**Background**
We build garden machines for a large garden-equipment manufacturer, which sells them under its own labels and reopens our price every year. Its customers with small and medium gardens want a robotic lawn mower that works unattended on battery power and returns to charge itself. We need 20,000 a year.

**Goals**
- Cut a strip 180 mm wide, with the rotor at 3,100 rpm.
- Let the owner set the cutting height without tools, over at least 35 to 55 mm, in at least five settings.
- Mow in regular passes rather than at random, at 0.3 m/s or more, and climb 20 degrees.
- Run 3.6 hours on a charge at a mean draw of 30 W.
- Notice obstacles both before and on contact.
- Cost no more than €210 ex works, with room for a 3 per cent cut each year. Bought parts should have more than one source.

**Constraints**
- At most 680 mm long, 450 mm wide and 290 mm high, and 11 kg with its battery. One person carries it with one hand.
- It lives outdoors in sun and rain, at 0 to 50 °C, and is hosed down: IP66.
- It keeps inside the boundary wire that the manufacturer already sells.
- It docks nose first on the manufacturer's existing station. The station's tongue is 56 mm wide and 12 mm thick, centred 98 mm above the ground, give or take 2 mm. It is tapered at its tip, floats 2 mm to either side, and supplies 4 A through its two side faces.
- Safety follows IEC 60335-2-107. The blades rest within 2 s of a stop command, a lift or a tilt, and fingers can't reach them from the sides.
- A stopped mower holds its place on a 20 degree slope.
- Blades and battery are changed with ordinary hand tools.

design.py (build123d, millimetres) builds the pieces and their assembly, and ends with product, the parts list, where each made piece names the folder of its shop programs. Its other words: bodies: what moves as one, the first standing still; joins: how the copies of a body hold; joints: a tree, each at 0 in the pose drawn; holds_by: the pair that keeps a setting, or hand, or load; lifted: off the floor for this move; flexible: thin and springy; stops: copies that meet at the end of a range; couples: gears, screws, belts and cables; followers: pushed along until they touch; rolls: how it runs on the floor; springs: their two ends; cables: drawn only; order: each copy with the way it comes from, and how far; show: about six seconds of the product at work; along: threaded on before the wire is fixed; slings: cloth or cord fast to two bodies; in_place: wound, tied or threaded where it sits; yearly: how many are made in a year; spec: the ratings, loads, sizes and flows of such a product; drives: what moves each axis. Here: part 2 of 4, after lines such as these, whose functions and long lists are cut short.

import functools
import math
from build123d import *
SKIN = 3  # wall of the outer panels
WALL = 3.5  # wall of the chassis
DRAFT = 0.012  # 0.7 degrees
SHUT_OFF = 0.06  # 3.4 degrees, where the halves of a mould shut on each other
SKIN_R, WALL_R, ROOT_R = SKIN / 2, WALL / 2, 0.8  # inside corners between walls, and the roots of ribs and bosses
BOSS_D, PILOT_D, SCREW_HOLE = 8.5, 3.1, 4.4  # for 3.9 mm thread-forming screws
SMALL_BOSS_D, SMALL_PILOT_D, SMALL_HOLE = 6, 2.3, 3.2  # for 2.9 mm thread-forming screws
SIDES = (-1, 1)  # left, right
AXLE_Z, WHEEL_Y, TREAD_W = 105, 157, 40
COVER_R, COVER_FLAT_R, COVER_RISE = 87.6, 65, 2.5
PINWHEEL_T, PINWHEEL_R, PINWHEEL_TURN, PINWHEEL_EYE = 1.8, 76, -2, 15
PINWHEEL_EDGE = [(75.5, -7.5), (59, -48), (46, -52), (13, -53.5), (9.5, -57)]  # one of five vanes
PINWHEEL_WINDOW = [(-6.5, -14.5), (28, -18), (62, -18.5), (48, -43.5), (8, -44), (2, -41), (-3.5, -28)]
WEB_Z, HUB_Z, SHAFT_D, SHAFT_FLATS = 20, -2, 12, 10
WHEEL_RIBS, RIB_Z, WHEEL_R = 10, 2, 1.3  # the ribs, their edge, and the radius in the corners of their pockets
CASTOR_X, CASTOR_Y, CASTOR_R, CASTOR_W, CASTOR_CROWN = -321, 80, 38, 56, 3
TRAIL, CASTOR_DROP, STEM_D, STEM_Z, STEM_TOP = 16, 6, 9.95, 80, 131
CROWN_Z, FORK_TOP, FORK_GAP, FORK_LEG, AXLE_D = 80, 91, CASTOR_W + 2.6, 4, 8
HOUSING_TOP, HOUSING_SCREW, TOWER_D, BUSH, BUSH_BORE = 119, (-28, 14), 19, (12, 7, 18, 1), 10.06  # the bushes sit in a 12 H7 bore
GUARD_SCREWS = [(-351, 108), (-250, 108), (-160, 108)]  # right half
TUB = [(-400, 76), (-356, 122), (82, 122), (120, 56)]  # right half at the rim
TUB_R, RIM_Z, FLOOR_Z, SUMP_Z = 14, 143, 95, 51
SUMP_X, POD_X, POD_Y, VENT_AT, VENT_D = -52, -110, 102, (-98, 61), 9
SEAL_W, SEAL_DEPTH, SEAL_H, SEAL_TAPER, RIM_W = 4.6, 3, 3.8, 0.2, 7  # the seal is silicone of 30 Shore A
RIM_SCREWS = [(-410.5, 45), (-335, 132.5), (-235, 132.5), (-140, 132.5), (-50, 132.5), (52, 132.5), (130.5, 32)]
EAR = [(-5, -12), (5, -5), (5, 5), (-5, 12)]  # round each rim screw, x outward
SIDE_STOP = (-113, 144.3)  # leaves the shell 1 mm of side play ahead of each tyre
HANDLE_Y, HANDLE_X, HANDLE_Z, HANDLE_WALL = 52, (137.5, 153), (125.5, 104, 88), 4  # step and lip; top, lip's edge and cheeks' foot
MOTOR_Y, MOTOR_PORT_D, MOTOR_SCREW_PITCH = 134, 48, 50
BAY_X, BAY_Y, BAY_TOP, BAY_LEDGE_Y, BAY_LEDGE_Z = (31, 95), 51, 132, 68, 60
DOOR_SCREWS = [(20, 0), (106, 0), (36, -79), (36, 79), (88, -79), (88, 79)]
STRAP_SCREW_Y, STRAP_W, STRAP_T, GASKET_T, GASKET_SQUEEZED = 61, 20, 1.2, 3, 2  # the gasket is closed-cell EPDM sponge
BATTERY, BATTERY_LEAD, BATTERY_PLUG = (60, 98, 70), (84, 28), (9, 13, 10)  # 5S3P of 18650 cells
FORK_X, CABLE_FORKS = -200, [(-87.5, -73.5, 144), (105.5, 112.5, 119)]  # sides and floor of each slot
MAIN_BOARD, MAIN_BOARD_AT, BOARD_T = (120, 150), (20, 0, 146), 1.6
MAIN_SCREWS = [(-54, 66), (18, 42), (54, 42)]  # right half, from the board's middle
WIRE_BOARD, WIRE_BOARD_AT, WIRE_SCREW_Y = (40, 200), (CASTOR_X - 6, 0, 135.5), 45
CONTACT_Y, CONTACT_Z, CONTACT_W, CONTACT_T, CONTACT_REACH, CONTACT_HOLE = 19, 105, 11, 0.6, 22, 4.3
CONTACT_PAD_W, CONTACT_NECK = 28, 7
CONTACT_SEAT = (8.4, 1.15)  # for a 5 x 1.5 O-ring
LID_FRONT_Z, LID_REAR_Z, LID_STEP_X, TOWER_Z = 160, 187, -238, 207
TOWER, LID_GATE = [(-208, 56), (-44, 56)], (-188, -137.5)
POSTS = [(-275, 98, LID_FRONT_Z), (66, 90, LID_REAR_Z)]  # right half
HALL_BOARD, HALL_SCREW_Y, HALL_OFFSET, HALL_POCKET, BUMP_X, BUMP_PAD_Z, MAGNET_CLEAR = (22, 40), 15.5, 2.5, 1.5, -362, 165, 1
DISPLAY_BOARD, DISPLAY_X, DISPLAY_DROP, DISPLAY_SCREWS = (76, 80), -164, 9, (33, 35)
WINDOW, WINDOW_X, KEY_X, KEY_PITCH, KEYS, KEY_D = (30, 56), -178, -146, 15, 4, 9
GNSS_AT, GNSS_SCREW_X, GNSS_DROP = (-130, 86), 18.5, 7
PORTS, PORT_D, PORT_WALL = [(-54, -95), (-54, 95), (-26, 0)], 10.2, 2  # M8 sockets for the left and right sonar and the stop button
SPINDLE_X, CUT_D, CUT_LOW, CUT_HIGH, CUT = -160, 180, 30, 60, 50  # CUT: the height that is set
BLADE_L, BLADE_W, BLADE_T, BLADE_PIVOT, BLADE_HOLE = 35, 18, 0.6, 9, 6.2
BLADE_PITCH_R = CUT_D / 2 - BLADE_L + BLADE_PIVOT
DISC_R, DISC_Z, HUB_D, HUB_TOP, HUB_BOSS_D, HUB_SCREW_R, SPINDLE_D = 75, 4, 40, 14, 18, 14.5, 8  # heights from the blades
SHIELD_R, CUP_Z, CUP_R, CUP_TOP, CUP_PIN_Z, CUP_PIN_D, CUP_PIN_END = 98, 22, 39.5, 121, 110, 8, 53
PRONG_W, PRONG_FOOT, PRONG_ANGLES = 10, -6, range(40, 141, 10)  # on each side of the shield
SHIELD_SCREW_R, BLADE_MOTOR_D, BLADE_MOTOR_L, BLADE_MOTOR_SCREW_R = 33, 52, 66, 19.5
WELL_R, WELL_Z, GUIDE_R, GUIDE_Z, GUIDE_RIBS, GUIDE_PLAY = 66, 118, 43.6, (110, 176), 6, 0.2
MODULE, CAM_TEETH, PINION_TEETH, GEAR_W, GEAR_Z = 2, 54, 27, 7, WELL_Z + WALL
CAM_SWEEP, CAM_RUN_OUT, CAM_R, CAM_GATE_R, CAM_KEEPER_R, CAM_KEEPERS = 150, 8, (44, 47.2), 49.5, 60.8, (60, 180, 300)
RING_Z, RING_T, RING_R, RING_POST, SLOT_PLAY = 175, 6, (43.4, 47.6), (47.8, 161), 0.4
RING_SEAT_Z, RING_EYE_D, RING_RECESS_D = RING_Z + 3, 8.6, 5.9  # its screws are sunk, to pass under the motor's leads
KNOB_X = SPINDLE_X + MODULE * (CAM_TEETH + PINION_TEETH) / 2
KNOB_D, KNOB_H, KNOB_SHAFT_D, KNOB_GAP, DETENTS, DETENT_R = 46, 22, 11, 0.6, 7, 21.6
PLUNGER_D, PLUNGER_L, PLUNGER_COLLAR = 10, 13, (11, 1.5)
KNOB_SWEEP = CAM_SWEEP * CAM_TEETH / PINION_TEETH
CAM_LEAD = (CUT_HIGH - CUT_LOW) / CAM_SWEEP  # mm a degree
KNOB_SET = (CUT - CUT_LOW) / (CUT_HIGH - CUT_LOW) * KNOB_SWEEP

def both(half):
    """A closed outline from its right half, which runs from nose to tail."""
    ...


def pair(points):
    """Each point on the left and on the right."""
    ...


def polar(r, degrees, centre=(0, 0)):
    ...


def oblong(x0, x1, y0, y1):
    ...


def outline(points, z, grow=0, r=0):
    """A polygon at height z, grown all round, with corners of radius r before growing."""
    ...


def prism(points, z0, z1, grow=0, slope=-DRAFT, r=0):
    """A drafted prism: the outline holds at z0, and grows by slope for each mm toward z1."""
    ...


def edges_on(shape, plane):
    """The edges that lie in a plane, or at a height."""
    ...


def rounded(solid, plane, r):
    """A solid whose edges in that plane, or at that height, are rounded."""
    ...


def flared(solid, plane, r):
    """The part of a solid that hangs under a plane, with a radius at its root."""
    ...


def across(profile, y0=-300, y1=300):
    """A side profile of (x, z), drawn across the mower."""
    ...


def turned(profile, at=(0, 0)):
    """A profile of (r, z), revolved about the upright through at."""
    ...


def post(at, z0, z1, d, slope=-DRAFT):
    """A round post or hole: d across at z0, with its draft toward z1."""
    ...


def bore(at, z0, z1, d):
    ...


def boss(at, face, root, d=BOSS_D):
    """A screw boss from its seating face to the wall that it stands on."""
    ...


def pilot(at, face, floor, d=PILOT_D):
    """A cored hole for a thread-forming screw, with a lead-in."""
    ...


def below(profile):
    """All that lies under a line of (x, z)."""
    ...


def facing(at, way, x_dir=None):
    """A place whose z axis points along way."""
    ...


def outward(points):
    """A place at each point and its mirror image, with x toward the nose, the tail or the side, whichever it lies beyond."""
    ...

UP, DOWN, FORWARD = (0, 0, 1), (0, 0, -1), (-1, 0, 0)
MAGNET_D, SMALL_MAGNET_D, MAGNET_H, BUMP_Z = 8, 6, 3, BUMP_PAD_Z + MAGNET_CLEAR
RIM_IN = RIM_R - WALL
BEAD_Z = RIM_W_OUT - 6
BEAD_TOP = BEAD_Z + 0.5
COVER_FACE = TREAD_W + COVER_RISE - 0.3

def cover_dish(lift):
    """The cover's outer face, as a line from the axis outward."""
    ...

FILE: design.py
def make_wheel_cover():
    """Its bead is ramped both ways: a screwdriver pushes it off through the windows in the wheel's web."""
    r, foot = RIM_IN - 0.15, WEB_Z + WALL
    with BuildPart() as cover:
        bead = [(r - 0.1, BEAD_TOP + 0.6), (r + 0.5, BEAD_TOP), (r + 0.5, BEAD_Z - 0.7), (r - 0.1, BEAD_Z - 2.4), (r - 0.35, foot + 0.7), (r - 0.9, foot), (r - 2.3, foot)]
        add(turned([*cover_dish(0), *bead, (r - 2.7, COVER_FACE - COVER_RISE - 3.1, WHEEL_R), *reversed(cover_dish(-2.5)[:2])]))
        add(prism(oblong(r - 0.05, r + 2, -12, 12), BEAD_TOP + 1, foot, slope=0), mode=Mode.SUBTRACT)  # a flat for the gate, between two catches
        add([bore(polar(11, 90 + 72 * k), COVER_FACE - 3, COVER_FACE + 1, 2.6) for k in range(5)], mode=Mode.SUBTRACT)  # for the pinwheel's pegs
    return cover.part


def make_pinwheel_left():
    with BuildPart() as pinwheel:
        with BuildSketch(Plane.XY.offset(TREAD_W - 4)):
            with BuildLine():
                for k in range(5):
                    tip, heel, *notch = (Vector(p).rotate(Axis.Z, PINWHEEL_TURN - 72 * k) for p in PINWHEEL_EDGE)
                    RadiusArc(tip, heel, PINWHEEL_R)
                    Polyline(heel, *notch, tip.rotate(Axis.Z, -72))
            make_face()
            for k in range(5):
                with BuildLine():
                    root, bend, tip, heel, *back = (Vector(p).rotate(Axis.Z, PINWHEEL_TURN - 72 * k) for p in PINWHEEL_WINDOW)
                    ThreePointArc(root, bend, tip)
                    RadiusArc(tip, heel, COVER_FLAT_R)
                    Line(heel, back[0])
                    RadiusArc(back[0], back[1], 7)
                    ThreePointArc(back[1], back[2], root)
                make_face(mode=Mode.SUBTRACT)
            Circle(PINWHEEL_EYE / 2, mode=Mode.SUBTRACT)
        extrude(amount=12)
        add(turned([*cover_dish(0), *reversed(cover_dish(PINWHEEL_T))]), mode=Mode.INTERSECT)
        add([bore(polar(11, 90 + 72 * k), COVER_FACE - 2.4, COVER_FACE + 1, 2.4) for k in range(5)])
    return pinwheel.part


def make_pinwheel_right():
    with BuildPart() as pinwheel:
        add(mirror(make_pinwheel_left(), Plane.YZ, mode=Mode.PRIVATE))
    return pinwheel.part


# ---------------------------------------------------------------- castors
def make_castor_wheel_half():
    r, w, crown = CASTOR_R, CASTOR_W / 2, CASTOR_CROWN
    with BuildPart() as half:
        with BuildSketch(Plane.XZ) as section:
            with BuildLine():
                inner = (r - SKIN - 0.8 * crown, w - SKIN)
                Polyline((r - crown, w), (8, w), (7, w + 1), (AXLE_D / 2 + 0.42, w + 1), (AXLE_D / 2 + 0.15, 0), (7, 0), (7.3, w - SKIN), inner)
                ThreePointArc(inner, (r - SKIN - 0.3 * crown, w / 2), (r - SKIN, 0))
                Line((r - SKIN, 0), (r, 0))
                ThreePointArc((r, 0), (r - 0.3 * crown, w / 2), (r - crown, w))
            make_face()
            fillet(section.vertices().group_by(Axis.Y)[-2].sort_by(Axis.X)[-1], 2)
        revolve(axis=Axis.Z)
        add([boss((-22, 0), 0, w - 1, 6), boss((22, 0), 0, w - 1, 3.5), post((22, 0), 0, -2.5, 2.8)])  # peg and socket locate the halves
        add(post((-22, 0), 0, w - SKIN, 3), mode=Mode.SUBTRACT)
    return half.part


CASTORS = pair([(CASTOR_X, CASTOR_Y)])
CLIP_Z = HOUSING_TOP + BUSH[3] + CASTOR_DROP
FORK_OUT = FORK_GAP / 2 + FORK_LEG
AXLE_GRIP = 2 * FORK_OUT - 0.4


def make_castor_fork():
    """About its stem's axis, with the floor at z = 0."""
    top, foot = CROWN_Z + WALL, CASTOR_R - 8
    with BuildPart() as fork:
        with BuildSketch(Plane.XZ):
            with BuildLine():
                Polyline(polar(8, 205, (TRAIL, CASTOR_R)), (-11, CROWN_Z), (-11.1, top), (TRAIL + 9, top), polar(8, -1, (TRAIL, CASTOR_R)))
                ThreePointArc(polar(8, -1, (TRAIL, CASTOR_R)), (TRAIL, foot), polar(8, 205, (TRAIL, CASTOR_R)))
            make_face()
        extrude(amount=FORK_OUT + 1, both=True)
        add(prism(oblong(-30, 50, -FORK_OUT, FORK_OUT), top, foot - 1, slope=-0.01), mode=Mode.INTERSECT)
        add(prism(oblong(-30, 50, -FORK_GAP / 2, FORK_GAP / 2), CROWN_Z, foot - 1, slope=0.01), mode=Mode.SUBTRACT)
        add(turned([(0, STEM_Z - 2.5), (8.3, STEM_Z - 2.5), (8.5, top), (8.4, FORK_TOP), (0, FORK_TOP)]))
        add([make_castor_stem().moved(Location((0, 0, STEM_Z))), bore((0, 0), -FORK_OUT, FORK_OUT, AXLE_D + 0.2).moved(facing((TRAIL, 0, CASTOR_R), (0, 1, 0)))], mode=Mode.SUBTRACT)
    return fork.part


STEM_L, STEM_GROOVE, STEM_KNURL = STEM_TOP - STEM_Z, (8, 1.05), 10


def make_castor_stem():
    """The fork is moulded over its knurl; its top holds the lift magnet."""
    r, (d, w), groove = STEM_D / 2, STEM_GROOVE, CLIP_Z - STEM_Z
    with BuildPart() as stem:
        add(turned([(0, 0), (r - 0.5, 0), (r, 0.5), (r, groove), (d / 2, groove), (d / 2, groove + w), (r, groove + w), (r, STEM_L - 0.5), (r - 0.5, STEM_L), (0, STEM_L)]))
        add(bore((0, 0), STEM_L - MAGNET_H, STEM_L, SMALL_MAGNET_D + 0.1), mode=Mode.SUBTRACT)
    return stem.part


AXLE_HEAD, AXLE_L, AXLE_GROOVE = (13, 2.6), 70, (7, 0.95)


def make_castor_axle():
    """A headed pin with a groove for a DIN 6799 clip; the head bears on z = 0."""
    r, (head, high), (d, w) = AXLE_D / 2, AXLE_HEAD, AXLE_GROOVE
    with BuildPart() as axle:
        add(turned([(0, high), (head / 2 - 0.6, high), (head / 2, high - 0.6), (head / 2, 0), (r, 0), (r, -AXLE_GRIP), (d / 2, -AXLE_GRIP), (d / 2, -AXLE_GRIP - w),
                    (r, -AXLE_GRIP - w), (r, 0.6 - AXLE_L), (r - 0.6, -AXLE_L), (0, -AXLE_L)]))
    return axle.part


def make_castor_housing():
    """Carries the stem's two bushes and plugs into a closed tower of the tub; its flange bears on z = 0."""
    top, r, seat = HOUSING_TOP - FLOOR_Z, TOWER_D / 2, BUSH[0] / 2
    with BuildPart() as housing:
        add(prism(both([(HOUSING_SCREW[0] - 5.5, HOUSING_SCREW[1] + 6), (13, 13)]), 0, -SKIN, r=5.5))  # its screws lie ahead of the wheel
        add(turned([(0, 0), (r + 0.3, 0), (r + 0.03, top - 0.6), (r - 0.5, top), (0, top)]))
        add(turned([(0, -SKIN), (seat + 0.4, -SKIN), (seat, 0.6 - SKIN), (seat, top - 0.6), (seat + 0.4, top), (0, top)]), mode=Mode.SUBTRACT)  # one straight bore for both bushes
        add([bore(p, -SKIN, 0, SCREW_HOLE) for p in pair([HOUSING_SCREW])], mode=Mode.SUBTRACT)
    return housing.part


# ---------------------------------------------------------------- chassis
SPINDLE, KNOB = (SPINDLE_X, 0), (KNOB_X, 0)
BAY_MIDDLE = sum(BAY_X) / 2
MAIN_BOSSES = [(MAIN_BOARD_AT[0] + x, y, MAIN_BOARD_AT[2]) for x, y in pair(MAIN_SCREWS)]
WIRE_BOSSES = pair([(WIRE_BOARD_AT[0], WIRE_SCREW_Y, WIRE_BOARD_AT[2])])
HOUSING_SCREWS = [(x + dx, y + dy) for x, y in CASTORS for dx, dy in pair([HOUSING_SCREW])]
STRAP_SCREWS = pair([(BAY_MIDDLE, STRAP_SCREW_Y)])
KEEPERS = [polar(CAM_KEEPER_R, a, SPINDLE) for a in CAM_KEEPERS]
KEEPER_Z = GEAR_Z + GEAR_W + 0.5
MOTOR_SCREWS = [(a * MOTOR_SCREW_PITCH / 2, b * MOTOR_SCREW_PITCH / 2) for a in SIDES for b in SIDES]
MOTOR_PLACES = [facing((0, s * MOTOR_Y, AXLE_Z), (0, s, 0), (-s, 0, 0)) for s in SIDES]
VENT_PLACES = [facing((VENT_AT[0], s * (TUB[1][1] - DRAFT * (RIM_Z - VENT_AT[1] - 7)), VENT_AT[1]), (0, s, 0)) for s in SIDES]
CONTACT_X = TUB[0][0] - 0.2
CONTACT_PLACES = [facing((CONTACT_X, s * CONTACT_Y, CONTACT_Z), FORWARD, (0, s, 0)) for s in SIDES]
SLOT_FLOOR = CUT_LOW + CUP_PIN_Z - CUP_PIN_D / 2
PIVOT_D, RIM_PLACES = 8.6, outward([(x, y, RIM_Z) for x, y in RIM_SCREWS])


@functools.cache
def tub_body(inset):
    """The tub as one solid, so far inside its outer face. The inner face has the radii between floors and walls."""
    front, inner = both([(-450, 150), (POD_X, 150), (POD_X, POD_Y), (SUMP_X, POD_Y)]), inset == WALL

    def tower(at, top, d, r, slope=DRAFT):
        return turned([(0, SUMP_Z - 1), (d / 2 + inset + slope * (top + inset - SUMP_Z + 1), SUMP_Z - 1), (d / 2 + inset, top + inset, r), (0, top + inset)], at)

    def hollow(plan, top, corner, r):
        return rounded(prism(plan, top + inset, SUMP_Z - 1, inset, DRAFT, corner), top + inset, r + inset)
    towers = [tower(SPINDLE, WELL_Z, 2 * WELL_R, WALL_R + inset), tower(KNOB, GEAR_Z - WALL, 8, 1), *(tower(p, WIRE_BOARD_AT[2] - WALL, TOWER_D, 1.5 + inset) for p in CASTORS)]
    towers += [tower(p, p[2] - 10 - WALL, 8, 1 + inset / 2, 0.02) for p in MAIN_BOSSES[:2] + WIRE_BOSSES]
    steps = [[hollow(front, FLOOR_Z, 7, WALL_R)], [*towers, hollow(oblong(*BAY_X, -BAY_Y, BAY_Y), BAY_TOP, 3, WALL_R)],  # room for the blades and castors; towers and battery bay
             [hollow(oblong(BAY_MIDDLE - 13, BAY_MIDDLE + 13, -BAY_LEDGE_Y, BAY_LEDGE_Y), BAY_LEDGE_Z, 3, ROOT_R)]]  # ledges for the battery's strap
    with BuildPart() as body:
        add(prism(both(TUB), RIM_Z + bool(inset), SUMP_Z + inset, -inset, r=TUB_R))
        if inner:
            fillet(edges_on(body.part, SUMP_Z + inset), WALL_R + 0.25)
        for hollows, r in zip(steps, (WALL_R, 1.5, 1.2)):
            add(hollows, mode=Mode.SUBTRACT)
            if inner:
                fillet(body.edges(Select.NEW), r)
    return body.part


def handle_step(inset=0):
    """The room that the handle leaves for the deck's tail."""
    return prism(oblong(HANDLE_X[0] - inset, 200, -HANDLE_Y - 9, HANDLE_Y + 9), HANDLE_Z[0] - inset, RIM_Z + 1, slope=SHUT_OFF)


def handle():
    """A hood on the tub's rear wall, under the deck's tail; four fingers go into it from below."""
    plan, (_, lip, foot) = oblong(TUB[-1][0] - 10, HANDLE_X[1], -HANDLE_Y, HANDLE_Y), HANDLE_Z
    room = prism(plan, RIM_Z - WALL, foot - 1, -HANDLE_WALL, DRAFT, 8).cut(handle_step(WALL))
    room = rounded(rounded(room, RIM_Z - WALL, WALL_R), HANDLE_Z[0] - WALL, WALL_R)
    hood = prism(plan, RIM_Z, foot, r=8).cut(rounded(handle_step(), HANDLE_Z[0], WALL_R), room, below([(TUB[-1][0] - 11, foot), (TUB[-1][0] - 1, foot), (HANDLE_X[1] - 9, lip), (200, lip)]))
    wall = Plane((TUB[-1][0] - 0.1, 0, RIM_Z), z_dir=(-1, 0, DRAFT))
    return flared(hood, wall, WALL_R).split(Plane.XY.offset(RIM_Z), Keep.BOTTOM)


def make_tub():
    low, high = GUIDE_Z
    with BuildPart() as tub:
        add(tub_body(0))
        add(Solid.make_loft([outline(both(TUB), z, grow, TUB_R) for z, grow in ((RIM_Z, RIM_W), (RIM_Z - 6, RIM_W - 0.1), (RIM_Z - 6.5, -1))], ruled=True))  # rim
        fillet(tub.edges(Select.NEW).group_by(Axis.Z)[0], WALL_R)
        for place in MOTOR_PLACES:  # ports for the gearmotors
            add([part.moved(place) for part in (boss((0, 0), 0, -14, MOTOR_PORT_D + 7.4), *(boss(p, 0, -14) for p in MOTOR_SCREWS))])
            fillet(tub.edges(Select.NEW), 1.2)
        add(handle())
        ear = [prism(EAR, 0, -4, r=1), post((0, 0), 0, -14, BOSS_D + 0.5), prism(oblong(-12, -2, -1.3, 1.3), -1, -13.5)]  # plate, boss and web
        add([part.moved(place) for place in RIM_PLACES for part in ear])
        add([prism(oblong(SIDE_STOP[0] - 5, SIDE_STOP[0] + 5, s * TUB[1][1], s * SIDE_STOP[1]), RIM_Z, RIM_Z - WALL, r=2) for s in SIDES])
        add([prism(oblong(-9, 9, -7.5, 7.5), 0, -2, slope=0.05).moved(place) for place in CONTACT_PLACES])
        add([prism(oblong(-6, 6, y - 0.8, y + 0.8), -1, 1.2, slope=-0.02).moved(place) for place in CONTACT_PLACES for y in (-CONTACT_W / 2 - 1, CONTACT_W / 2 + 1)])
        add(tub_body(WALL), mode=Mode.SUBTRACT)
        groove = prism(both(TUB), RIM_Z, RIM_Z - SEAL_DEPTH, SEAL_W, r=TUB_R).cut(prism(both(TUB), RIM_Z + 1, RIM_Z - 4, 0, DRAFT, r=TUB_R))  # for the seal
        add(rounded(groove, RIM_Z - SEAL_DEPTH, 0.6), mode=Mode.SUBTRACT)
        roots = [(GUIDE_R - 0.05, WELL_Z, ROOT_R), (GUIDE_R + 2, WELL_Z), (GUIDE_R + 2, GEAR_Z), (GUIDE_R, GEAR_Z, ROOT_R)]
        add(turned([(0, low), (GUIDE_R - 0.2, low), *roots, (GUIDE_R - 0.55, high), (0, high)], SPINDLE))  # guide for the motor cup
        add(sector((GUIDE_R - 2.8, GUIDE_R - 0.65), (-32, 0), high - 1, high + 6, SPINDLE, DRAFT))  # carries the motor's leads over the cam ring
        add([boss(p, FLOOR_Z + 14, FLOOR_Z + 1) for p in HOUSING_SCREWS + pair(GUARD_SCREWS)] + [boss(p, SUMP_Z + 12.5, SUMP_Z + 1, 10) for p in DOOR_SCREWS[2:]]
            + [boss(p, p[2], p[2] - 11.5, SMALL_BOSS_D) for p in MAIN_BOSSES + WIRE_BOSSES])
        fillet(tub.edges(Select.NEW), ROOT_R)
        bosses = [boss(p, SUMP_Z + 12.5, SUMP_Z + 1, 10) for p in DOOR_SCREWS[:2]] + [boss(p, BAY_LEDGE_Z + 12.5, BAY_LEDGE_Z + 1) for p in STRAP_SCREWS]
        add([*bosses, *(boss(p, KEEPER_Z, GEAR_Z - 1) for p in KEEPERS), post(KNOB, GEAR_Z - 1, GEAR_Z + 10, PIVOT_D)])
        x0, x1, y = BAY_MIDDLE - BATTERY[0] / 2 - 0.1, BAY_MIDDLE + BATTERY[0] / 2 + 0.1, BATTERY[1] / 2 + 0.1
        ribs = [oblong(*xs, s * 32 - 1.6, s * 32 + 1.6) for xs in ((x0 - 4, x0), (x1, x1 + 4)) for s in SIDES]
        ribs += [oblong(BAY_MIDDLE + dx - 1.6, BAY_MIDDLE + dx + 1.6, s * y, s * (y + 4)) for dx in (-19, 19) for s in SIDES]
        add([prism(rib, BAY_TOP + 1, BAY_LEDGE_Z + 10, slope=-0.01) for rib in ribs])  # guide the battery
        fillet(tub.edges(Select.NEW), ROOT_R)
        for y0, y1, floor in CABLE_FORKS:  # keep the leads from the nose clear of the gears
            fork = prism(oblong(FORK_X - 1, FORK_X + 1, y0 - 3.5, y1 + 7), floor + 13, FLOOR_Z + 1, slope=0.009)
            add(fork.cut(prism(oblong(FORK_X - 5, FORK_X + 5, y0, y1), floor, floor + 14, slope=DRAFT)))
        crest = CUP_R + GUIDE_PLAY
        rib = prism([(crest, -1), (crest + 2, -3), (crest + 2, 3), (crest, 1)], low, high, slope=0)  # the cup runs on these ribs, which have no draft
        guide = post((0, 0), low, high, 2 * crest + 0.6, 0.01).cut(*(rib.rotate(Axis.Z, 360 * k / GUIDE_RIBS) for k in range(GUIDE_RIBS)))
        holes = [guide.moved(Location((*SPINDLE, 0))), pilot(KNOB, GEAR_Z + 10, GEAR_Z, 4), post(BATTERY_LEAD, BAY_TOP - 1, BAY_TOP + 5, 17, DRAFT)]
        holes += [pilot(p, FLOOR_Z, FLOOR_Z + 11.5) for p in HOUSING_SCREWS + pair(GUARD_SCREWS)] + [bore(p, SUMP_Z, SUMP_Z + 10, 5) for p in DOOR_SCREWS]
        holes += [pilot(p, BAY_LEDGE_Z, BAY_LEDGE_Z + 10) for p in STRAP_SCREWS] + [pilot(p, KEEPER_Z, KEEPER_Z - 9.5) for p in KEEPERS]
        holes += [pilot(p, p[2], p[2] - 9.5, SMALL_PILOT_D) for p in MAIN_BOSSES + WIRE_BOSSES] + [pilot(p, RIM_Z, RIM_Z - 11.5) for p in pair(RIM_SCREWS)]
        holes += [part.moved(place) for place in MOTOR_PLACES for part in (post((0, 0), 0, -18, MOTOR_PORT_D), *(pilot(p, 0, -11) for p in MOTOR_SCREWS))]
        holes.append(turned([(CAM_GATE_R - 2.2, GEAR_Z), (CAM_GATE_R - 1.6, GEAR_Z - 0.7, WALL_R), (CAM_GATE_R + 1.6, GEAR_Z - 0.7, WALL_R), (CAM_GATE_R + 2.2, GEAR_Z)], SPINDLE))  # clears the cam's gate
        holes += [bore((0, 0), 1, -6, VENT_D).moved(place) for place in VENT_PLACES] + [bore((0, 0), 1, -6, CONTACT_HOLE).moved(place) for place in CONTACT_PLACES]
        add(holes + [post((0, 0), 0, -CONTACT_SEAT[1], CONTACT_SEAT[0]).moved(place) for place in CONTACT_PLACES], mode=Mode.SUBTRACT)
        half = CUP_PIN_D / 2 + 0.2
        add(prism(oblong(SPINDLE_X - half, SPINDLE_X + half, -50, 50), SLOT_FLOOR, high + 1, slope=0.01), mode=Mode.SUBTRACT)  # keys the cup's pins
    return tub.part


def make_main_seal():
    with BuildPart() as seal:
        foot = RIM_Z - SEAL_DEPTH
        add(prism(both(TUB), foot, foot + SEAL_H, SEAL_W - 0.8, -SEAL_TAPER, TUB_R))
        add(prism(both(TUB), foot, foot + SEAL_H, 0.7, SEAL_TAPER, TUB_R), mode=Mode.SUBTRACT)
    return seal.part


LID_CEILING = TOWER_Z - WALL
DISPLAY_Z = LID_CEILING - DISPLAY_DROP  # the display board's upper face
DISPLAY_BOSSES = [(DISPLAY_X + s * DISPLAY_SCREWS[0], y, DISPLAY_Z) for s in SIDES for y in (-DISPLAY_SCREWS[1], DISPLAY_SCREWS[1])]
HALL_Z = BUMP_PAD_Z - WALL
HALL_BOSSES = pair([(BUMP_X, HALL_SCREW_Y, HALL_Z)])
GNSS_Z = LID_REAR_Z - WALL - GNSS_DROP
GNSS_BOSSES = [(GNSS_AT[0] + s * GNSS_SCREW_X, GNSS_AT[1], GNSS_Z) for s in SIDES]
KEY_PLACES = [(KEY_X, (k - (KEYS - 1) / 2) * KEY_PITCH) for k in range(KEYS)]
PLUNGER_AT = (KNOB_X + DETENT_R, 0)
KNOB_START = (360 - KNOB_SWEEP) / 2  # where the knob points at the lowest cut
KNOB_STOP_R, JOURNAL_Z, PANE_T = (12, 14.8), TOWER_Z - 10, 1.9


def sector(radii, angles, z0, z1, at=(0, 0), slope=0):
    """A piece of a ring; its walls draw in by slope toward z1."""
    lean = slope * abs(z1 - z0)
    face = Face(Wire.make_polygon([(radii[0], 0, z0), (radii[1], 0, z0), (radii[1] - lean, 0, z1), (radii[0] + lean, 0, z1)]))
    return Solid.revolve(face, angles[1] - angles[0], Axis.Z).rotate(Axis.Z, angles[0]).moved(Location((at[0], at[1], 0)))


@functools.cache
def lid_body(inset):
    """The lid's hood as one solid, so far inside its outer face."""
    front, rear, foot_r, top_r = LID_FRONT_Z - inset, LID_REAR_Z - inset, WALL_R + inset, WALL_R + WALL - inset
    step = [(-450, front), (LID_STEP_X + inset, front, foot_r + 2), (LID_STEP_X + 3 + inset, rear, top_r + 2), (200, rear)]
    with BuildPart() as body:
        add(prism(both(TUB), RIM_Z - 3 * bool(inset), LID_REAR_Z + 1, -WALL - 0.2 - inset, -0.04, TUB_R))
        add(across([*step, (200, 250), (-450, 250)]), mode=Mode.SUBTRACT)
        fillet(body.edges(Select.NEW), top_r)
        add(rounded(prism(both(TOWER), LID_REAR_Z - 6, TOWER_Z - inset, -inset, -0.04, 8), TOWER_Z - inset, top_r))
        fillet(body.edges(Select.NEW), foot_r)
        add(rounded(prism(oblong(BUMP_X - 16, BUMP_X + 30, -25, 25), LID_FRONT_Z - 6, BUMP_PAD_Z - inset, -inset, -0.04, 6), BUMP_PAD_Z - inset, 1 + (WALL - inset) / 2))
        fillet(body.edges(Select.NEW), WALL_R)
    return body.part


def make_lid():
    with BuildPart() as lid:
        add([lid_body(0), prism(both(TUB), RIM_Z, RIM_Z + WALL, RIM_W, r=TUB_R), prism(both(TUB), RIM_Z, RIM_Z - 2.5, -WALL - 0.2, r=TUB_R)])
        flange = lid.faces().filter_by(Plane.XY).filter_by_position(Axis.Z, RIM_Z + 1, RIM_Z + WALL + 1)[0]
        fillet(flange.inner_wires()[0].edges(), WALL_R)
        gussets = [prism(oblong(-17, 0, y - 1, y + 1), 1, 14) & below([(-18, 13.5), (-14, 13.5), (1, WALL)]) for y in (-6.6, 6.6)]
        add([part.moved(place) for place in RIM_PLACES for part in (prism(EAR, 0, WALL, r=1), *gussets)])
        add(prism(oblong(LID_GATE[0] - 9, LID_GATE[0] + 9, LID_GATE[1], LID_GATE[1] + 12), RIM_Z, RIM_Z + WALL, r=2))  # takes the gate
        add(lid_body(WALL), mode=Mode.SUBTRACT)
        bosses = [boss(p, p[2] - 22, p[2] - 1, 12.5) for p in pair(POSTS)] + [boss(KNOB, JOURNAL_Z, TOWER_Z - 1, KNOB_SHAFT_D + 7)]
        bosses += [boss(p, p[2], p[2] + GNSS_DROP + 1, SMALL_BOSS_D) for p in GNSS_BOSSES] + [boss(p, p[2], LID_CEILING + 1, SMALL_BOSS_D) for p in DISPLAY_BOSSES]
        bosses += [post(p, p[2] + 1, p[2] + 10.7, SMALL_BOSS_D + 0.3) for p in HALL_BOSSES]  # stand outside, so that the board lies on the ceiling
        add(bosses)
        fillet(lid.edges(Select.NEW), ROOT_R)
        stop = CUT_HIGH + CUP_PIN_Z + CUP_PIN_D / 2
        stops = [prism(oblong(SPINDLE_X - 1.2, SPINDLE_X + 1.2, s * (RING_R[1] + 1), s * (CUP_PIN_END + 1.5)), stop, LID_CEILING + 1, slope=0.01) for s in SIDES]  # upper stops of the cup
        add([*stops, boss(PLUNGER_AT, TOWER_Z - PLUNGER_L - 2.5, TOWER_Z - 1, PLUNGER_D + 4.6), sector(KNOB_STOP_R, (-KNOB_START / 2, KNOB_START / 2), TOWER_Z - 1, TOWER_Z + 2.8, KNOB, DRAFT)])
        holes = [bore(p, RIM_Z, RIM_Z + WALL, SCREW_HOLE) for p in pair(RIM_SCREWS)] + [bore(p, 180, 190, PORT_D) for p in PORTS]
        holes += [turned([(0, z), (3.5, z), (3.5, z - 12), (3.3, z - 12), (3.2, z - 19.5), (0, z - 19.5)], (x, y)) for x, y, z in pair(POSTS)]
        holes += [pilot(p, p[2], p[2] + 8.7, SMALL_PILOT_D) for p in HALL_BOSSES + GNSS_BOSSES + DISPLAY_BOSSES] + [bore(p, LID_CEILING - 1, TOWER_Z, KEY_D + 0.5) for p in KEY_PLACES]
        r = KNOB_SHAFT_D / 2
        holes.append(turned([(0, JOURNAL_Z), (r + 0.7, JOURNAL_Z), (r + 0.25, JOURNAL_Z + 0.5), (r + 0.18, TOWER_Z - 2.6), (r + 1.65, TOWER_Z - 2.6), (r + 1.65, TOWER_Z), (0, TOWER_Z)], KNOB))
        holes += [bore(PLUNGER_AT, TOWER_Z - PLUNGER_L - 0.3, TOWER_Z, PLUNGER_D - 0.08), bore(PLUNGER_AT, TOWER_Z - PLUNGER_COLLAR[1], TOWER_Z, PLUNGER_COLLAR[0] + 0.2)]  # blind
        holes.append(prism(oblong(BUMP_X - HALL_OFFSET - 3, BUMP_X - HALL_OFFSET + 3, -5, 5), HALL_Z, HALL_Z + HALL_POCKET, r=1))  # brings the Hall sensors near their magnet
        holes += [post(p, LID_REAR_Z - WALL, LID_REAR_Z - PORT_WALL, 21) for p in PORTS]
        add(holes, mode=Mode.SUBTRACT)
        window = oblong(WINDOW_X - WINDOW[0] / 2, WINDOW_X + WINDOW[0] / 2, -WINDOW[1] / 2, WINDOW[1] / 2)
        add([prism(window, TOWER_Z - PANE_T, TOWER_Z, 0.2, DRAFT, 2.5), prism(window, LID_CEILING - 1, TOWER_Z, -2, DRAFT, 3)], mode=Mode.SUBTRACT)
        add(prism(oblong(WINDOW_X, WINDOW_X + WINDOW[0] / 2 + 0.9, -5, 5), TOWER_Z - PANE_T, TOWER_Z, slope=DRAFT), mode=Mode.SUBTRACT)  # clears the pane's gate
        tick = prism(oblong(KNOB_D / 2 + 2.5, KNOB_D / 2 + 8, -0.6, 0.6), TOWER_Z - 0.4, TOWER_Z + 1, slope=0.1)  # one for each 5 mm of height
        add([tick.rotate(Axis.Z, KNOB_START + k * KNOB_SWEEP / (DETENTS - 1)).moved(Location((*KNOB, 0))) for k in range(DETENTS)], mode=Mode.SUBTRACT)
    return lid.part


def make_display_window():
    with BuildPart() as window:
        with BuildSketch():
            RectangleRounded(*WINDOW, 2.5)
        extrude(amount=PANE_T)
    return window.part


SWITCH_H, KEYPAD = 5, (20, 64)


def make_keypad():
    """Four keys on a mat whose rim is bonded to the lid and stands on the display board."""
    plan = oblong(-KEYPAD[0] / 2, KEYPAD[0] / 2, -KEYPAD[1] / 2, KEYPAD[1] / 2)
    with BuildPart() as keypad:
        add(prism(plan, 0, DISPLAY_DROP, slope=-0.02, r=3.5))
        add(prism(plan, 0, DISPLAY_DROP - 1.2, -2, -0.02, 3.5), mode=Mode.SUBTRACT)
        top, r = DISPLAY_DROP + WALL + 2, KEY_D / 2
        add([turned([(0, SWITCH_H + 0.5), (1.6, SWITCH_H + 0.5), (1.8, DISPLAY_DROP - 0.5), (r, DISPLAY_DROP - 0.5), (r - 0.1, top - 0.8), (r - 0.9, top), (0, top)], (0, y)) for _, y in KEY_PLACES])
    return keypad.part


FLANGE_T, FLANGE_W, GEARBOX_PILOT, GEARBOX_SCREW_R, BEARING, SEAL = 4, 62, (25, 2), 17.5, (12, 21, 5), (22, 7)
SEAL_Z, O_RING_R = GEARBOX_PILOT[1] + BEARING[2] + 1.5, 26
BEARING_SEAT = BEARING[1] - 0.04
GEARBOX_SCREWS = [polar(GEARBOX_SCREW_R, 90 * k) for k in range(4)]


def make_motor_flange():
    """Carries a gearmotor, the wheel's bearing and its lip seal; it bears on the tub at z = 0."""
    seat, top, shoulder = BEARING_SEAT / 2, SEAL_Z + SEAL[1] + 0.5, SEAL_Z - 1.5
    with BuildPart() as flange:
        add(prism(oblong(-FLANGE_W / 2, FLANGE_W / 2, -FLANGE_W / 2, FLANGE_W / 2), 0, FLANGE_T, r=6))
        add([post((0, 0), FLANGE_T, top, 27.4), turned([(21.4, 0), (MOTOR_PORT_D / 2 - 0.15, 0), (MOTOR_PORT_D / 2 - 0.2, -2), (MOTOR_PORT_D / 2 - 0.7, -2.6), (21.5, -2.6)])])
        pilot_r, deep = GEARBOX_PILOT[0] / 2 + 0.05, GEARBOX_PILOT[1]
        add(turned([(0, 0), (pilot_r, 0), (pilot_r, deep), (seat + 0.4, deep), (seat, deep + 0.5), (seat, shoulder), (9.4, shoulder), (9.4, SEAL_Z), (SEAL[0] / 2, SEAL_Z),
                    (SEAL[0] / 2, top - 0.5), (SEAL[0] / 2 + 0.3, top), (0, top)]), mode=Mode.SUBTRACT)
        add(turned([(O_RING_R - 1.4, 0), (O_RING_R + 1.4, 0), (O_RING_R + 1.35, 1.5), (O_RING_R - 1.35, 1.5)]), mode=Mode.SUBTRACT)
        add([bore(p, 0, FLANGE_T, SCREW_HOLE) for p in MOTOR_SCREWS + GEARBOX_SCREWS], mode=Mode.SUBTRACT)
    return flange.part


DOOR_Z = SUMP_Z - GASKET_SQUEEZED
GASKET, GASKET_W = (BAY_X[0] - 2, BAY_X[1] + 2, -BAY_LEDGE_Y - 1.5, BAY_LEDGE_Y + 1.5), 4.5

def make_battery_door():
    plan = both([(12, 76), (24, 87), (96, 87), (113, 58)])
    with BuildPart() as door:
        add(prism(plan, DOOR_Z, DOOR_Z - SKIN - 3, r=8))
        add(prism(plan, DOOR_Z - SKIN, DOOR_Z - SKIN - 3, -2.2, DRAFT, 8), mode=Mode.SUBTRACT)
        add([prism(oblong(13, 112, y - 0.9, y + 0.9), DOOR_Z - SKIN + 0.1, DOOR_Z - SKIN - 3) for y in (-45, -15, 15, 45)])
        add([post(p, DOOR_Z, SUMP_Z, 8) for p in DOOR_SCREWS])  # set the gasket's squeeze
        add(prism(oblong(*GASKET), DOOR_Z, DOOR_Z + 1.2, -0.1, r=3).cut(prism(oblong(*GASKET), DOOR_Z, DOOR_Z + 1.2, -1.7, DRAFT, 3)))  # locates the gasket
        add([bore(p, DOOR_Z - SKIN, SUMP_Z, SCREW_HOLE) for p in DOOR_SCREWS], mode=Mode.SUBTRACT)
    return door.part


def make_door_gasket():
    w, h = GASKET[1] - GASKET[0], GASKET[3] - GASKET[2]
    with BuildPart() as gasket:
        with BuildSketch():
            RectangleRounded(w + 2 * GASKET_W, h + 2 * GASKET_W, 3 + GASKET_W)
            RectangleRounded(w, h, 3, mode=Mode.SUBTRACT)
        extrude(amount=GASKET_T)
    return gasket.part


PAD = (50, 60, 3)


def make_battery_pad():
    with BuildPart() as pad:
        with BuildSketch():
            RectangleRounded(*PAD[:2], 3)
        extrude(amount=PAD[2])
    return pad.part


STRAP_L = 2 * STRAP_SCREW_Y + 12


def make_battery_strap():
    with BuildPart() as strap:
        with BuildSketch():
            RectangleRounded(STRAP_W, STRAP_L, 3)
            with GridLocations(0, 2 * STRAP_SCREW_Y, 1, 2):
                Circle(SCREW_HOLE / 2, mode=Mode.SUBTRACT)
        extrude(amount=STRAP_T)
    return strap.part


CONTACT_FOOT, CONTACT_BEND_R, CONTACT_FLARE, CONTACT_TIP = (-6, 7), 1.2, 30, 6


def make_charge_contact():
    """A leaf whose wide pad presses on the side of the station's tongue, at whatever height that comes in; its foot lies on z = 0."""
    t, mid = CONTACT_T, CONTACT_BEND_R + CONTACT_T / 2
    knee = (CONTACT_FOOT[1] + mid, CONTACT_REACH - CONTACT_TIP)
    with BuildPart() as contact:
        with BuildSketch(Plane.XZ):
            with BuildLine():
                FilletPolyline((CONTACT_FOOT[0], t / 2), (knee[0], t / 2), knee, polar(CONTACT_TIP, 90 - CONTACT_FLARE, knee), radius=mid)
            trace(line_width=t)
        extrude(amount=CONTACT_PAD_W / 2, both=True)
        add([across(oblong(-10, 20, -1, CONTACT_NECK), s * CONTACT_W / 2, s * CONTACT_PAD_W) for s in SIDES], mode=Mode.SUBTRACT)
        add(bore((0, 0), -1, 1, CONTACT_HOLE), mode=Mode.SUBTRACT)
    return contact.part


def bare_board(size, holes):
    with BuildPart() as board:
        with BuildSketch():
            RectangleRounded(*size, 2)
            with Locations(*holes):
                Circle(SMALL_HOLE / 2, mode=Mode.SUBTRACT)
        extrude(amount=BOARD_T)
    return board.part


MAIN_HOLES, WIRE_HOLES, HALL_HOLES = pair(MAIN_SCREWS), pair([(0, WIRE_SCREW_Y)]), pair([(0, HALL_SCREW_Y)])
DISPLAY_HOLES = pair([(s * DISPLAY_SCREWS[0], DISPLAY_SCREWS[1]) for s in SIDES])


def make_main_board():
    return bare_board(MAIN_BOARD, MAIN_HOLES)


def make_wire_board():
    return bare_board(WIRE_BOARD, WIRE_HOLES)


def make_display_board():
    return bare_board(DISPLAY_BOARD, DISPLAY_HOLES)


def make_hall_board():
    return bare_board(HALL_BOARD, HALL_HOLES)


# ---------------------------------------------------------------- cutter and height setting
def spur(teeth, z, turn=0, backlash=0.3):
    """The outline of an involute gear, 20 degrees, with a tooth at the angle turn."""
    pitch = MODULE * teeth / 2
    base, tip, root = pitch * math.cos(math.radians(20)), pitch + MODULE, pitch - 1.25 * MODULE
    involute = lambda r: math.sqrt(max(r * r / base ** 2 - 1, 0)) - math.acos(min(base / r, 1))
    half = lambda r: math.degrees((math.pi * MODULE - backlash) / (4 * pitch) + involute(pitch) - involute(r))
    at = lambda r, a: (*polar(r, a), z)
    start, edges = max(base, root), []
    for k in range(teeth):
        a, following = turn + 360 * k / teeth, turn + 360 * (k + 1) / teeth
        for s in SIDES:
            edges.append(Edge.make_three_point_arc(*(at(r, a + s * half(r)) for r in (start, pitch, tip))))
            if start > root:
                edges.append(Edge.make_line(at(root, a + s * half(start)), at(start, a + s * half(start))))
        edges += [Edge.make_line(at(tip, a - half(tip)), at(tip, a + half(tip))), Edge.make_line(at(root, a + half(start)), at(root, following - half(start)))]
    return Face(Wire(edges))


CAM_SLOPE = math.atan(CAM_LEAD / math.radians(CAM_R[0]))
CAM_START = CUT_LOW + CUP_PIN_Z - CUP_PIN_D / 2 / math.cos(CAM_SLOPE)  # the ramp under the pin at the lowest cut
CAM_TURN = 90 - (CUT - CUT_LOW) / CAM_LEAD
KNOB_TURN = KNOB_START + KNOB_SET
RING_POSTS = [polar(RING_POST[0], RING_POST[1] + a) for a in (0, 180)]


def ramps(first, last, foot, start, steps=16):
    """Two helical walls between these angles, from z = foot to an edge that passes z = start at angle 0 and rises with the cam's lead."""
    way = math.copysign(1, start - foot)

    def section(angle):
        edge = start + angle * CAM_LEAD
        lean = 0.01 * abs(edge - foot)
        corners = [(CAM_R[0] + 0.1, foot), (CAM_R[1], foot), (CAM_R[1] - lean, edge), (CAM_R[0] + 0.1 + lean, edge)]
        return Wire.make_polygon([(*polar(r, angle), z) for r, z in corners])
    ramp = Solid.make_loft([section(first + (last - first) * k / steps) for k in range(steps + 1)])
    for angle, s in ((first + 0.2, -1), (last - 0.2, 1)):  # draft on its ends
        ramp = ramp.cut(prism([polar(70, angle), polar(20, angle), polar(70, angle + s * 15)], foot - way, foot + way * 53, slope=DRAFT))
    return [ramp.rotate(Axis.Z, a) for a in (0, 180)]


def make_height_cam():
    """A geared sleeve with two helical ramps on which the cup's pins rest, and two posts for the cam ring."""
    with BuildPart() as cam:
        extrude(spur(CAM_TEETH, GEAR_Z), amount=GEAR_W, dir=UP)
        add(turned([(0, GEAR_Z), (CAM_R[0] - 0.15 + ROOT_R, GEAR_Z), (CAM_R[0] - 0.15, GEAR_Z + ROOT_R), (CAM_R[0] - 0.1, GEAR_Z + 3), (49.3, GEAR_Z + 3), (49.4, GEAR_Z + GEAR_W), (0, GEAR_Z + GEAR_W)]), mode=Mode.SUBTRACT)
        add([*ramps(-CAM_RUN_OUT, RING_POST[1], GEAR_Z + 2, CAM_START), *(boss(p, RING_Z, GEAR_Z + 1, SMALL_BOSS_D + 0.2) for p in RING_POSTS)])
        add([part for p in RING_POSTS for part in (pilot(p, RING_Z, RING_Z - 8.7, SMALL_PILOT_D), post(p, GEAR_Z, RING_Z - 11.5, 4.4))], mode=Mode.SUBTRACT)
    return cam.part


def make_cam_ring():
    """Its hanging ramps close the cam's into slots, so that the cutter is driven down as well as up."""
    top, lean, (inner, outer) = RING_Z + RING_T, DRAFT * RING_T, RING_R
    with BuildPart() as cam_ring:
        add(turned([(inner, RING_Z), (outer, RING_Z), (outer - lean, top), (inner + lean, top)]))
        add([post(p, RING_Z, top, RING_EYE_D) for p in RING_POSTS])
        fillet([edge for edge in cam_ring.edges(Select.NEW) if edge.bounding_box().size.Z > RING_T / 2], SKIN_R)
        add(ramps(-CAM_RUN_OUT, CAM_SWEEP - 2, RING_Z + 1, CAM_START + CUP_PIN_D / math.cos(CAM_SLOPE) + SLOT_PLAY))
        add([part for p in RING_POSTS for part in (bore(p, RING_Z, top, SMALL_HOLE), post(p, RING_SEAT_Z, top, RING_RECESS_D, DRAFT))], mode=Mode.SUBTRACT)
    return cam_ring.part


KNOB_Z, KNOB_FLATS, KNOB_WALL = TOWER_Z + KNOB_GAP, 9, 2.6
PINION_Z, PINION_TOP = GEAR_Z + 1, KNOB_Z + 12  # the pinion hangs in the lid's journal, clear of the tub, as its nylon grows in damp air


def make_height_pinion():
    r, top = KNOB_SHAFT_D / 2, PINION_Z + GEAR_W
    with BuildPart() as pinion:
        extrude(spur(PINION_TEETH, PINION_Z, 180 - KNOB_TURN), amount=GEAR_W, dir=UP)
        add(post((0, 0), PINION_Z + 3, top, 43, DRAFT), mode=Mode.SUBTRACT)
        add(turned([(0, PINION_Z), (7.7, PINION_Z), (6.9, JOURNAL_Z - 0.1), (r + 0.1, JOURNAL_Z - 0.1), (r, KNOB_Z), (r - 0.15, PINION_TOP - 0.5), (r - 0.6, PINION_TOP), (0, PINION_TOP)]))
        add([prism(oblong(-8, 8, s * KNOB_FLATS / 2, s * 8), KNOB_Z + 0.5, PINION_TOP, slope=0.01) for s in SIDES], mode=Mode.SUBTRACT)
        add([turned([(0, PINION_Z), (PIVOT_D / 2 + 0.15, PINION_Z), (3.6, JOURNAL_Z - 4), (2.4, JOURNAL_Z - 2), (2.2, PINION_TOP - 14), (0, PINION_TOP - 14)]), pilot((0, 0), PINION_TOP, PINION_TOP - 11.5)], mode=Mode.SUBTRACT)
    return pinion.part


BALL_R, BALL_OUT, BALL_PRESSED, NOTCH_ANGLE = 4.25, 3.3, 1, 120


def make_height_knob():
    """Its pointer lies along x, and it stands on z = 0."""
    r, wall, seat, step = KNOB_D / 2, KNOB_WALL, PINION_TOP - KNOB_Z, KNOB_SWEEP / (DETENTS - 1)
    with BuildPart() as knob:
        add(turned([(r - wall, 0), (r, 0), (r - 0.5, KNOB_H - 2), (r - 2.5, KNOB_H), (4.6, KNOB_H), (4.5, seat + 2.5, 0.6), (SCREW_HOLE / 2, seat + 2.5), (SCREW_HOLE / 2, seat), (0, seat), (0, 0),
                    (8, 0), (8.2, KNOB_H - wall), (r - wall - 0.5, KNOB_H - wall)]))
        grip = turned([(0, 0), (1.3, 0), (0.9, KNOB_H - 3), (0, KNOB_H - 3)], (r - 0.4, 0))
        add([grip.rotate(Axis.Z, KNOB_START + (k - 0.5) * step / 2) for k in range(2 * DETENTS)])
        add(prism([(r - 1.5, -2), (r + 2.2, -0.4), (r + 2.2, 0.4), (r - 1.5, 2)], 0, KNOB_H - 3, slope=-0.01))
        lug = [polar(7.5, -KNOB_START / 2), polar(KNOB_STOP_R[1], -KNOB_START / 2), polar(KNOB_STOP_R[1], KNOB_START / 2), polar(7.5, KNOB_START / 2)]  # meets the lid's stop
        add(prism(lug, 0, KNOB_H - wall + 0.5, slope=0.01))
        fillet(edges_on(knob.part, KNOB_H - wall) + [edge for edge in knob.edges(Select.NEW) if edge.bounding_box().size.Z > seat], wall / 2)
        add(post((11.2, 0), 0, KNOB_H - wall, 2.8, -0.01), mode=Mode.SUBTRACT)
        add(post((0, 0), 0, seat, KNOB_SHAFT_D + 0.2, -0.01) & prism(oblong(-8, 8, -KNOB_FLATS / 2 - 0.1, KNOB_FLATS / 2 + 0.1), 0.6, seat, slope=-0.01), mode=Mode.SUBTRACT)
        add(bore((0, 0), 0, 0.6, KNOB_SHAFT_D + 0.4), mode=Mode.SUBTRACT)
        half = math.radians(NOTCH_ANGLE / 2)
        apex = BALL_OUT - BALL_PRESSED - BALL_R + BALL_R / math.sin(half) - KNOB_GAP
        notch = across([(0, apex), (-(apex + 1) * math.tan(half), -1), ((apex + 1) * math.tan(half), -1)], r - wall - 1, r + 2)
        add([notch.rotate(Axis.Z, -90 - KNOB_START - k * step) for k in range(DETENTS)], mode=Mode.SUBTRACT)
    return knob.part


CUP_FLOOR, SPINDLE_SEAL_Z = CUP_Z + WALL, HUB_TOP + 1
BLADE_MOTOR_SCREWS = [polar(BLADE_MOTOR_SCREW_R, 45 + 90 * k) for k in range(4)]
SHIELD_SCREWS = [polar(SHIELD_SCREW_R, a) for a in (0, 125, 235)]  # uneven: the shield only fits with its prongs to the sides
HUB_SCREWS = [polar(HUB_SCREW_R, 60 + 120 * k) for k in range(3)]
BLADE_ANGLES = (0, 120, 240)


def make_motor_cup():
    """Slides in the tub's guide, with the blades' plane at z = 0."""
    seat = SEAL[0] / 2
    with BuildPart() as cup:
        add(turned([(seat + 0.3, SPINDLE_SEAL_Z), (14, SPINDLE_SEAL_Z), (14.1, CUP_Z, SKIN_R), (CUP_R - 0.6, CUP_Z), (CUP_R, CUP_Z + 0.6), (CUP_R, CUP_TOP), (CUP_R - 2.4, CUP_TOP), (CUP_R - 3.3, CUP_FLOOR, WALL_R),
                    (seat + 0.05, CUP_FLOOR), (seat + 0.05, CUP_FLOOR - 2.2), (9, CUP_FLOOR - 2.2), (9, CUP_Z), (seat, CUP_Z), (seat, SPINDLE_SEAL_Z + 0.5)]))
        add([boss(p, CUP_Z + 14, CUP_Z + 1) for p in SHIELD_SCREWS])
        pin = turned([(0, CUP_R - 1.5), (CUP_PIN_D / 2, CUP_R - 1.5), (CUP_PIN_D / 2, CUP_PIN_END - 0.5), (CUP_PIN_D / 2 - 0.5, CUP_PIN_END), (1.65, CUP_PIN_END), (1.5, CUP_R + 0.5), (0, CUP_R + 0.5)])
        add([pin.moved(facing((0, 0, CUP_PIN_Z), (0, s, 0))) for s in SIDES])
        fillet(cup.edges(Select.NEW), 0.4)  # stays out of the guide's slots
        add([bore(p, CUP_Z, CUP_FLOOR, SCREW_HOLE) for p in BLADE_MOTOR_SCREWS] + [pilot(p, CUP_Z, CUP_Z + 11.5) for p in SHIELD_SCREWS], mode=Mode.SUBTRACT)
    return cup.part


BELLOWS_WALL, BELLOWS_R, BELLOWS_FOLDS, CUFF, CUFF_STRETCH = 1.2, (44, 55), 3, 7.5, 0.021


def bellows_line(out):
    """The bellows' inner face from the cup's cuff to the guide's, moved so far outward."""
    low, high = CUT + CUP_Z + CUFF, GUIDE_Z[0]
    step = (high - low - 2) / (2 * BELLOWS_FOLDS)
    folds = [(BELLOWS_R[k % 2] + out * 2.2 - 2 * (k == 0), low + 1 + k * step) for k in range(2 * BELLOWS_FOLDS + 1)]
    cup, guide, mouth = (r * (1 - CUFF_STRETCH) + out * thicker for r, thicker in ((CUP_R, 3), (GUIDE_R - 0.2, 2.2), (GUIDE_R - 0.07, 2.2)))
    return [(cup, low - CUFF), (cup, low - out), *folds[1:-1], (guide, high + out * 0.2), (mouth, high + CUFF)]


def make_bellows():
    with BuildPart() as bellows:
        (_, low), *inner, (mouth, high) = line = bellows_line(0)
        (collar, _), *outer = bellows_line(BELLOWS_WALL)
        # the cuffs' chamfers lead them on, and clear the radii at the roots of guide and collar
        add(turned([line[0], *inner, (mouth, high - ROOT_R), (mouth + ROOT_R, high), *reversed(outer), (collar, low + ROOT_R), (collar - ROOT_R, low)]))
    return bellows.part


def shield_line(inset):
    return [(26, CUP_Z - inset), (74 - 0.2 * inset, CUP_Z - inset), (SHIELD_R - 0.2 - inset, 14 - 0.7 * inset), (SHIELD_R - inset, 3)]


def make_blade_shield():
    with BuildPart() as shield:
        outer, inner = shield_line(0), shield_line(SKIN)
        add(turned([*outer[:2], (*outer[2], SKIN_R + SKIN), outer[3], inner[3], (*inner[2], SKIN_R), inner[1], inner[0]]))
        prong = prism(oblong(SHIELD_R - SKIN + 0.15, SHIELD_R - 0.2, -PRONG_W / 2, PRONG_W / 2), shield_line(0)[-1][1], PRONG_FOOT, slope=-0.02, r=0.8)
        add([prong.rotate(Axis.Z, s * a) for a in PRONG_ANGLES for s in SIDES])  # reach below the blades: grass passes their 7 mm gaps, a finger doesn't
        r, top = CUP_R + 2.7, CUP_Z + CUFF - 1.5
        add(turned([(r, CUP_Z), (r + 0.06, top - 1.2), (r + 0.7, top), (r + 2, top), (r + 2.1, CUP_Z)]))  # squeezes the bellows' cuff onto the cup
        fillet([edge for edge in edges_on(shield.part, CUP_Z) if CUP_R < edge.radius < r + SKIN], ROOT_R)
        add([bore(p, CUP_Z - 4, CUP_Z + 1, SCREW_HOLE) for p in SHIELD_SCREWS], mode=Mode.SUBTRACT)
    return shield.part


BLADE_PLAY, HUB_FLANGE_Z, HUB_FOOT, HUB_FLOOR, SET_SCREW_Z, SPINDLE_FLAT = 1, DISC_Z + SKIN, 1, 3.5, 10.5, 3.5
HUB_CHAMFER, HUB_HOLE = 0.5, 4.5


def make_blade_disc():
    top = DISC_Z + SKIN
    with BuildPart() as disc:
        add(turned([(HUB_BOSS_D / 2 + 0.05, DISC_Z), (DISC_R, DISC_Z), (DISC_R - 0.1, top + 3), (DISC_R - 2.4, top + 3), (DISC_R - 2.5, top), (HUB_BOSS_D / 2 + 0.05, top)]))
        for a in BLADE_ANGLES:
            add(turned([(0, BLADE_PLAY), (5.8, BLADE_PLAY), (6, DISC_Z + 1), (5.8, top + 4), (0, top + 4)], polar(BLADE_PITCH_R, a)))
            add([prism(oblong(HUB_D / 2 + 1.5, DISC_R - 1.5, -0.9, 0.9), top - 0.1, top + 2.8).rotate(Axis.Z, a + b) for b in (0, 60)])
        add([bore(polar(BLADE_PITCH_R, a), 0, top + 5, 5) for a in BLADE_ANGLES] + [bore(p, DISC_Z, top, SCREW_HOLE) for p in HUB_SCREWS], mode=Mode.SUBTRACT)
    return disc.part


def make_blade_hub():
    r, boss_r, c = HUB_D / 2, HUB_BOSS_D / 2, HUB_CHAMFER
    with BuildPart() as hub:
        add(turned([(HUB_HOLE / 2, HUB_FOOT), (boss_r - c, HUB_FOOT), (boss_r, HUB_FOOT + c), (boss_r, HUB_FLANGE_Z), (r, HUB_FLANGE_Z), (r, HUB_TOP - c), (r - c, HUB_TOP),
                    (SPINDLE_D / 2 + c, HUB_TOP), (SPINDLE_D / 2, HUB_TOP - c), (SPINDLE_D / 2, HUB_FLOOR), (HUB_HOLE / 2, HUB_FLOOR)]))
        add([bore(p, HUB_FLANGE_Z, HUB_TOP, 4) for p in HUB_SCREWS], mode=Mode.SUBTRACT)  # M4
        add(bore((0, 0), 0, r + 1, 4).moved(facing((0, 0, SET_SCREW_Z), (1, 0, 0))), mode=Mode.SUBTRACT)  # M4, onto the shaft's flat
    return hub.part


BLADE_BEVEL, BLADE_CORNER = 25, 1


def make_blade():
    """It hangs on the hole at the origin and cuts with both long edges."""
    with BuildPart() as blade:
        with BuildSketch():
            with Locations((BLADE_L / 2 - BLADE_PIVOT, 0)):
                RectangleRounded(BLADE_L, BLADE_W, BLADE_CORNER)
            Circle(BLADE_HOLE / 2, mode=Mode.SUBTRACT)
        extrude(amount=BLADE_T)
        for s in SIDES:
            split(bisect_by=Plane((0, s * BLADE_W / 2, 0.02), z_dir=(0, s * math.sin(math.radians(BLADE_BEVEL)), math.cos(math.radians(BLADE_BEVEL)))), keep=Keep.BOTTOM)
    return blade.part


# ---------------------------------------------------------------- bought parts
def revolved(*profile):
    with BuildPart() as part:
        add(turned(profile))
    return part.part


def ring(inner, outer, z0, z1):
    return revolved((inner / 2, z0), (outer / 2, z0), (outer / 2, z1), (inner / 2, z1))


def screw(d, length, head, high, point=0, key=0):
    """A screw whose head bears on z = 0: thread-forming with a point, or with a hexagon socket of key across."""
    tip = [(0.1 * d, -length), (d / 2, point - length)] if point else [(0.38 * d, -length), (d / 2, 0.12 * d - length)]
    crown = [(head / 2, high - 0.3), (head / 2 - 0.3, high)] if high >= d else [(head / 2, high * (0.3 if key else 0.55)), (head / 3.1, high)]
    with BuildPart() as part:
        add(turned([(0, -length), *tip, (d / 2, 0), (head / 2, 0), *crown, (0, high)]))
        with BuildSketch(Plane.XY.offset(high)):
            if key:
                RegularPolygon(key / 2, 6, major_radius=False)
            else:
                Rectangle(d, d / 5)
                Rectangle(d / 5, d)
        extrude(amount=-high / 2, mode=Mode.SUBTRACT)
    return part.part


def nut(d, across_flats, high):
    with BuildPart() as part:
        with BuildSketch():
            RegularPolygon(across_flats / 2, 6, major_radius=False)
            Circle(d / 2, mode=Mode.SUBTRACT)
        extrude(amount=high)
    return part.part


def e_clip(groove, outside, thick):
    with BuildPart() as clip:
        with BuildSketch():
            Circle(outside / 2)
            Circle(groove / 2, mode=Mode.SUBTRACT)
            Polygon((0, -0.42 * groove), (outside, -0.42 * groove), (outside, 0.42 * groove), (0, 0.42 * groove), align=None, mode=Mode.SUBTRACT)
        extrude(amount=thick)
    return clip.part


def o_ring(bore_d, cord):
    with BuildPart() as part:
        Torus((bore_d + cord) / 2, cord / 2)
    return part.part


def lip_seal(shaft):
    r, out, w = shaft / 2, (SEAL[0] + 0.25) / 2, SEAL[1]  # with its press allowance
    return revolved((out - 0.3, 0), (out, 0.7), (out, w - 0.7), (out - 0.3, w), (out - 1.3, w), (out - 1.4, 2), (r + 2.1, 2), (r + 2.5, 5.6), (r + 1.6, w - 0.4), (r, 5), (r + 1.4, 2), (r + 1.5, 0))


GEARBOX_D, GEARBOX_L, DRIVE_MOTOR_L, BRAKE_L = 42, 54, 51, 24  # the brake sits behind the motor
SHAFT_END = WHEEL_Y + WEB_Z + WALL - MOTOR_Y


def make_drive_gearbox():
    r = GEARBOX_D / 2
    with BuildPart() as gearbox:
        add(turned([(0, -GEARBOX_L), (r, -GEARBOX_L), (r, -0.5), (r - 0.5, 0), (GEARBOX_PILOT[0] / 2, 0), (GEARBOX_PILOT[0] / 2, GEARBOX_PILOT[1]), (9, GEARBOX_PILOT[1]), (9, 1),
                    (SHAFT_D / 2 + 0.02, 1), (SHAFT_D / 2 + 0.02, -20), (0, -20)]))
        add([bore(p, 0, -8, 4) for p in GEARBOX_SCREWS], mode=Mode.SUBTRACT)
    return gearbox.part


def make_drive_motor():
    r, end = GEARBOX_D / 2, -GEARBOX_L - DRIVE_MOTOR_L
    return revolved((0, end - BRAKE_L), (r - 2, end - BRAKE_L), (r - 1, end - BRAKE_L + 1), (r - 1, end), (r, end), (r, end + 12), (r - 0.5, end + 12), (r - 0.5, -GEARBOX_L), (0, -GEARBOX_L))


def make_drive_shaft():
    shoulder = WHEEL_Y + HUB_Z - MOTOR_Y
    with BuildPart() as shaft:
        add(turned([(0, -20), (SHAFT_D / 2, -20), (SHAFT_D / 2, SHAFT_END - 1), (SHAFT_D / 2 - 1, SHAFT_END), (3, SHAFT_END), (3, SHAFT_END - 18), (0, SHAFT_END - 18)]))
        add([prism(oblong(-8, 8, s * SHAFT_FLATS / 2, s * 8), shoulder, SHAFT_END + 1, slope=0) for s in SIDES], mode=Mode.SUBTRACT)
    return shaft.part
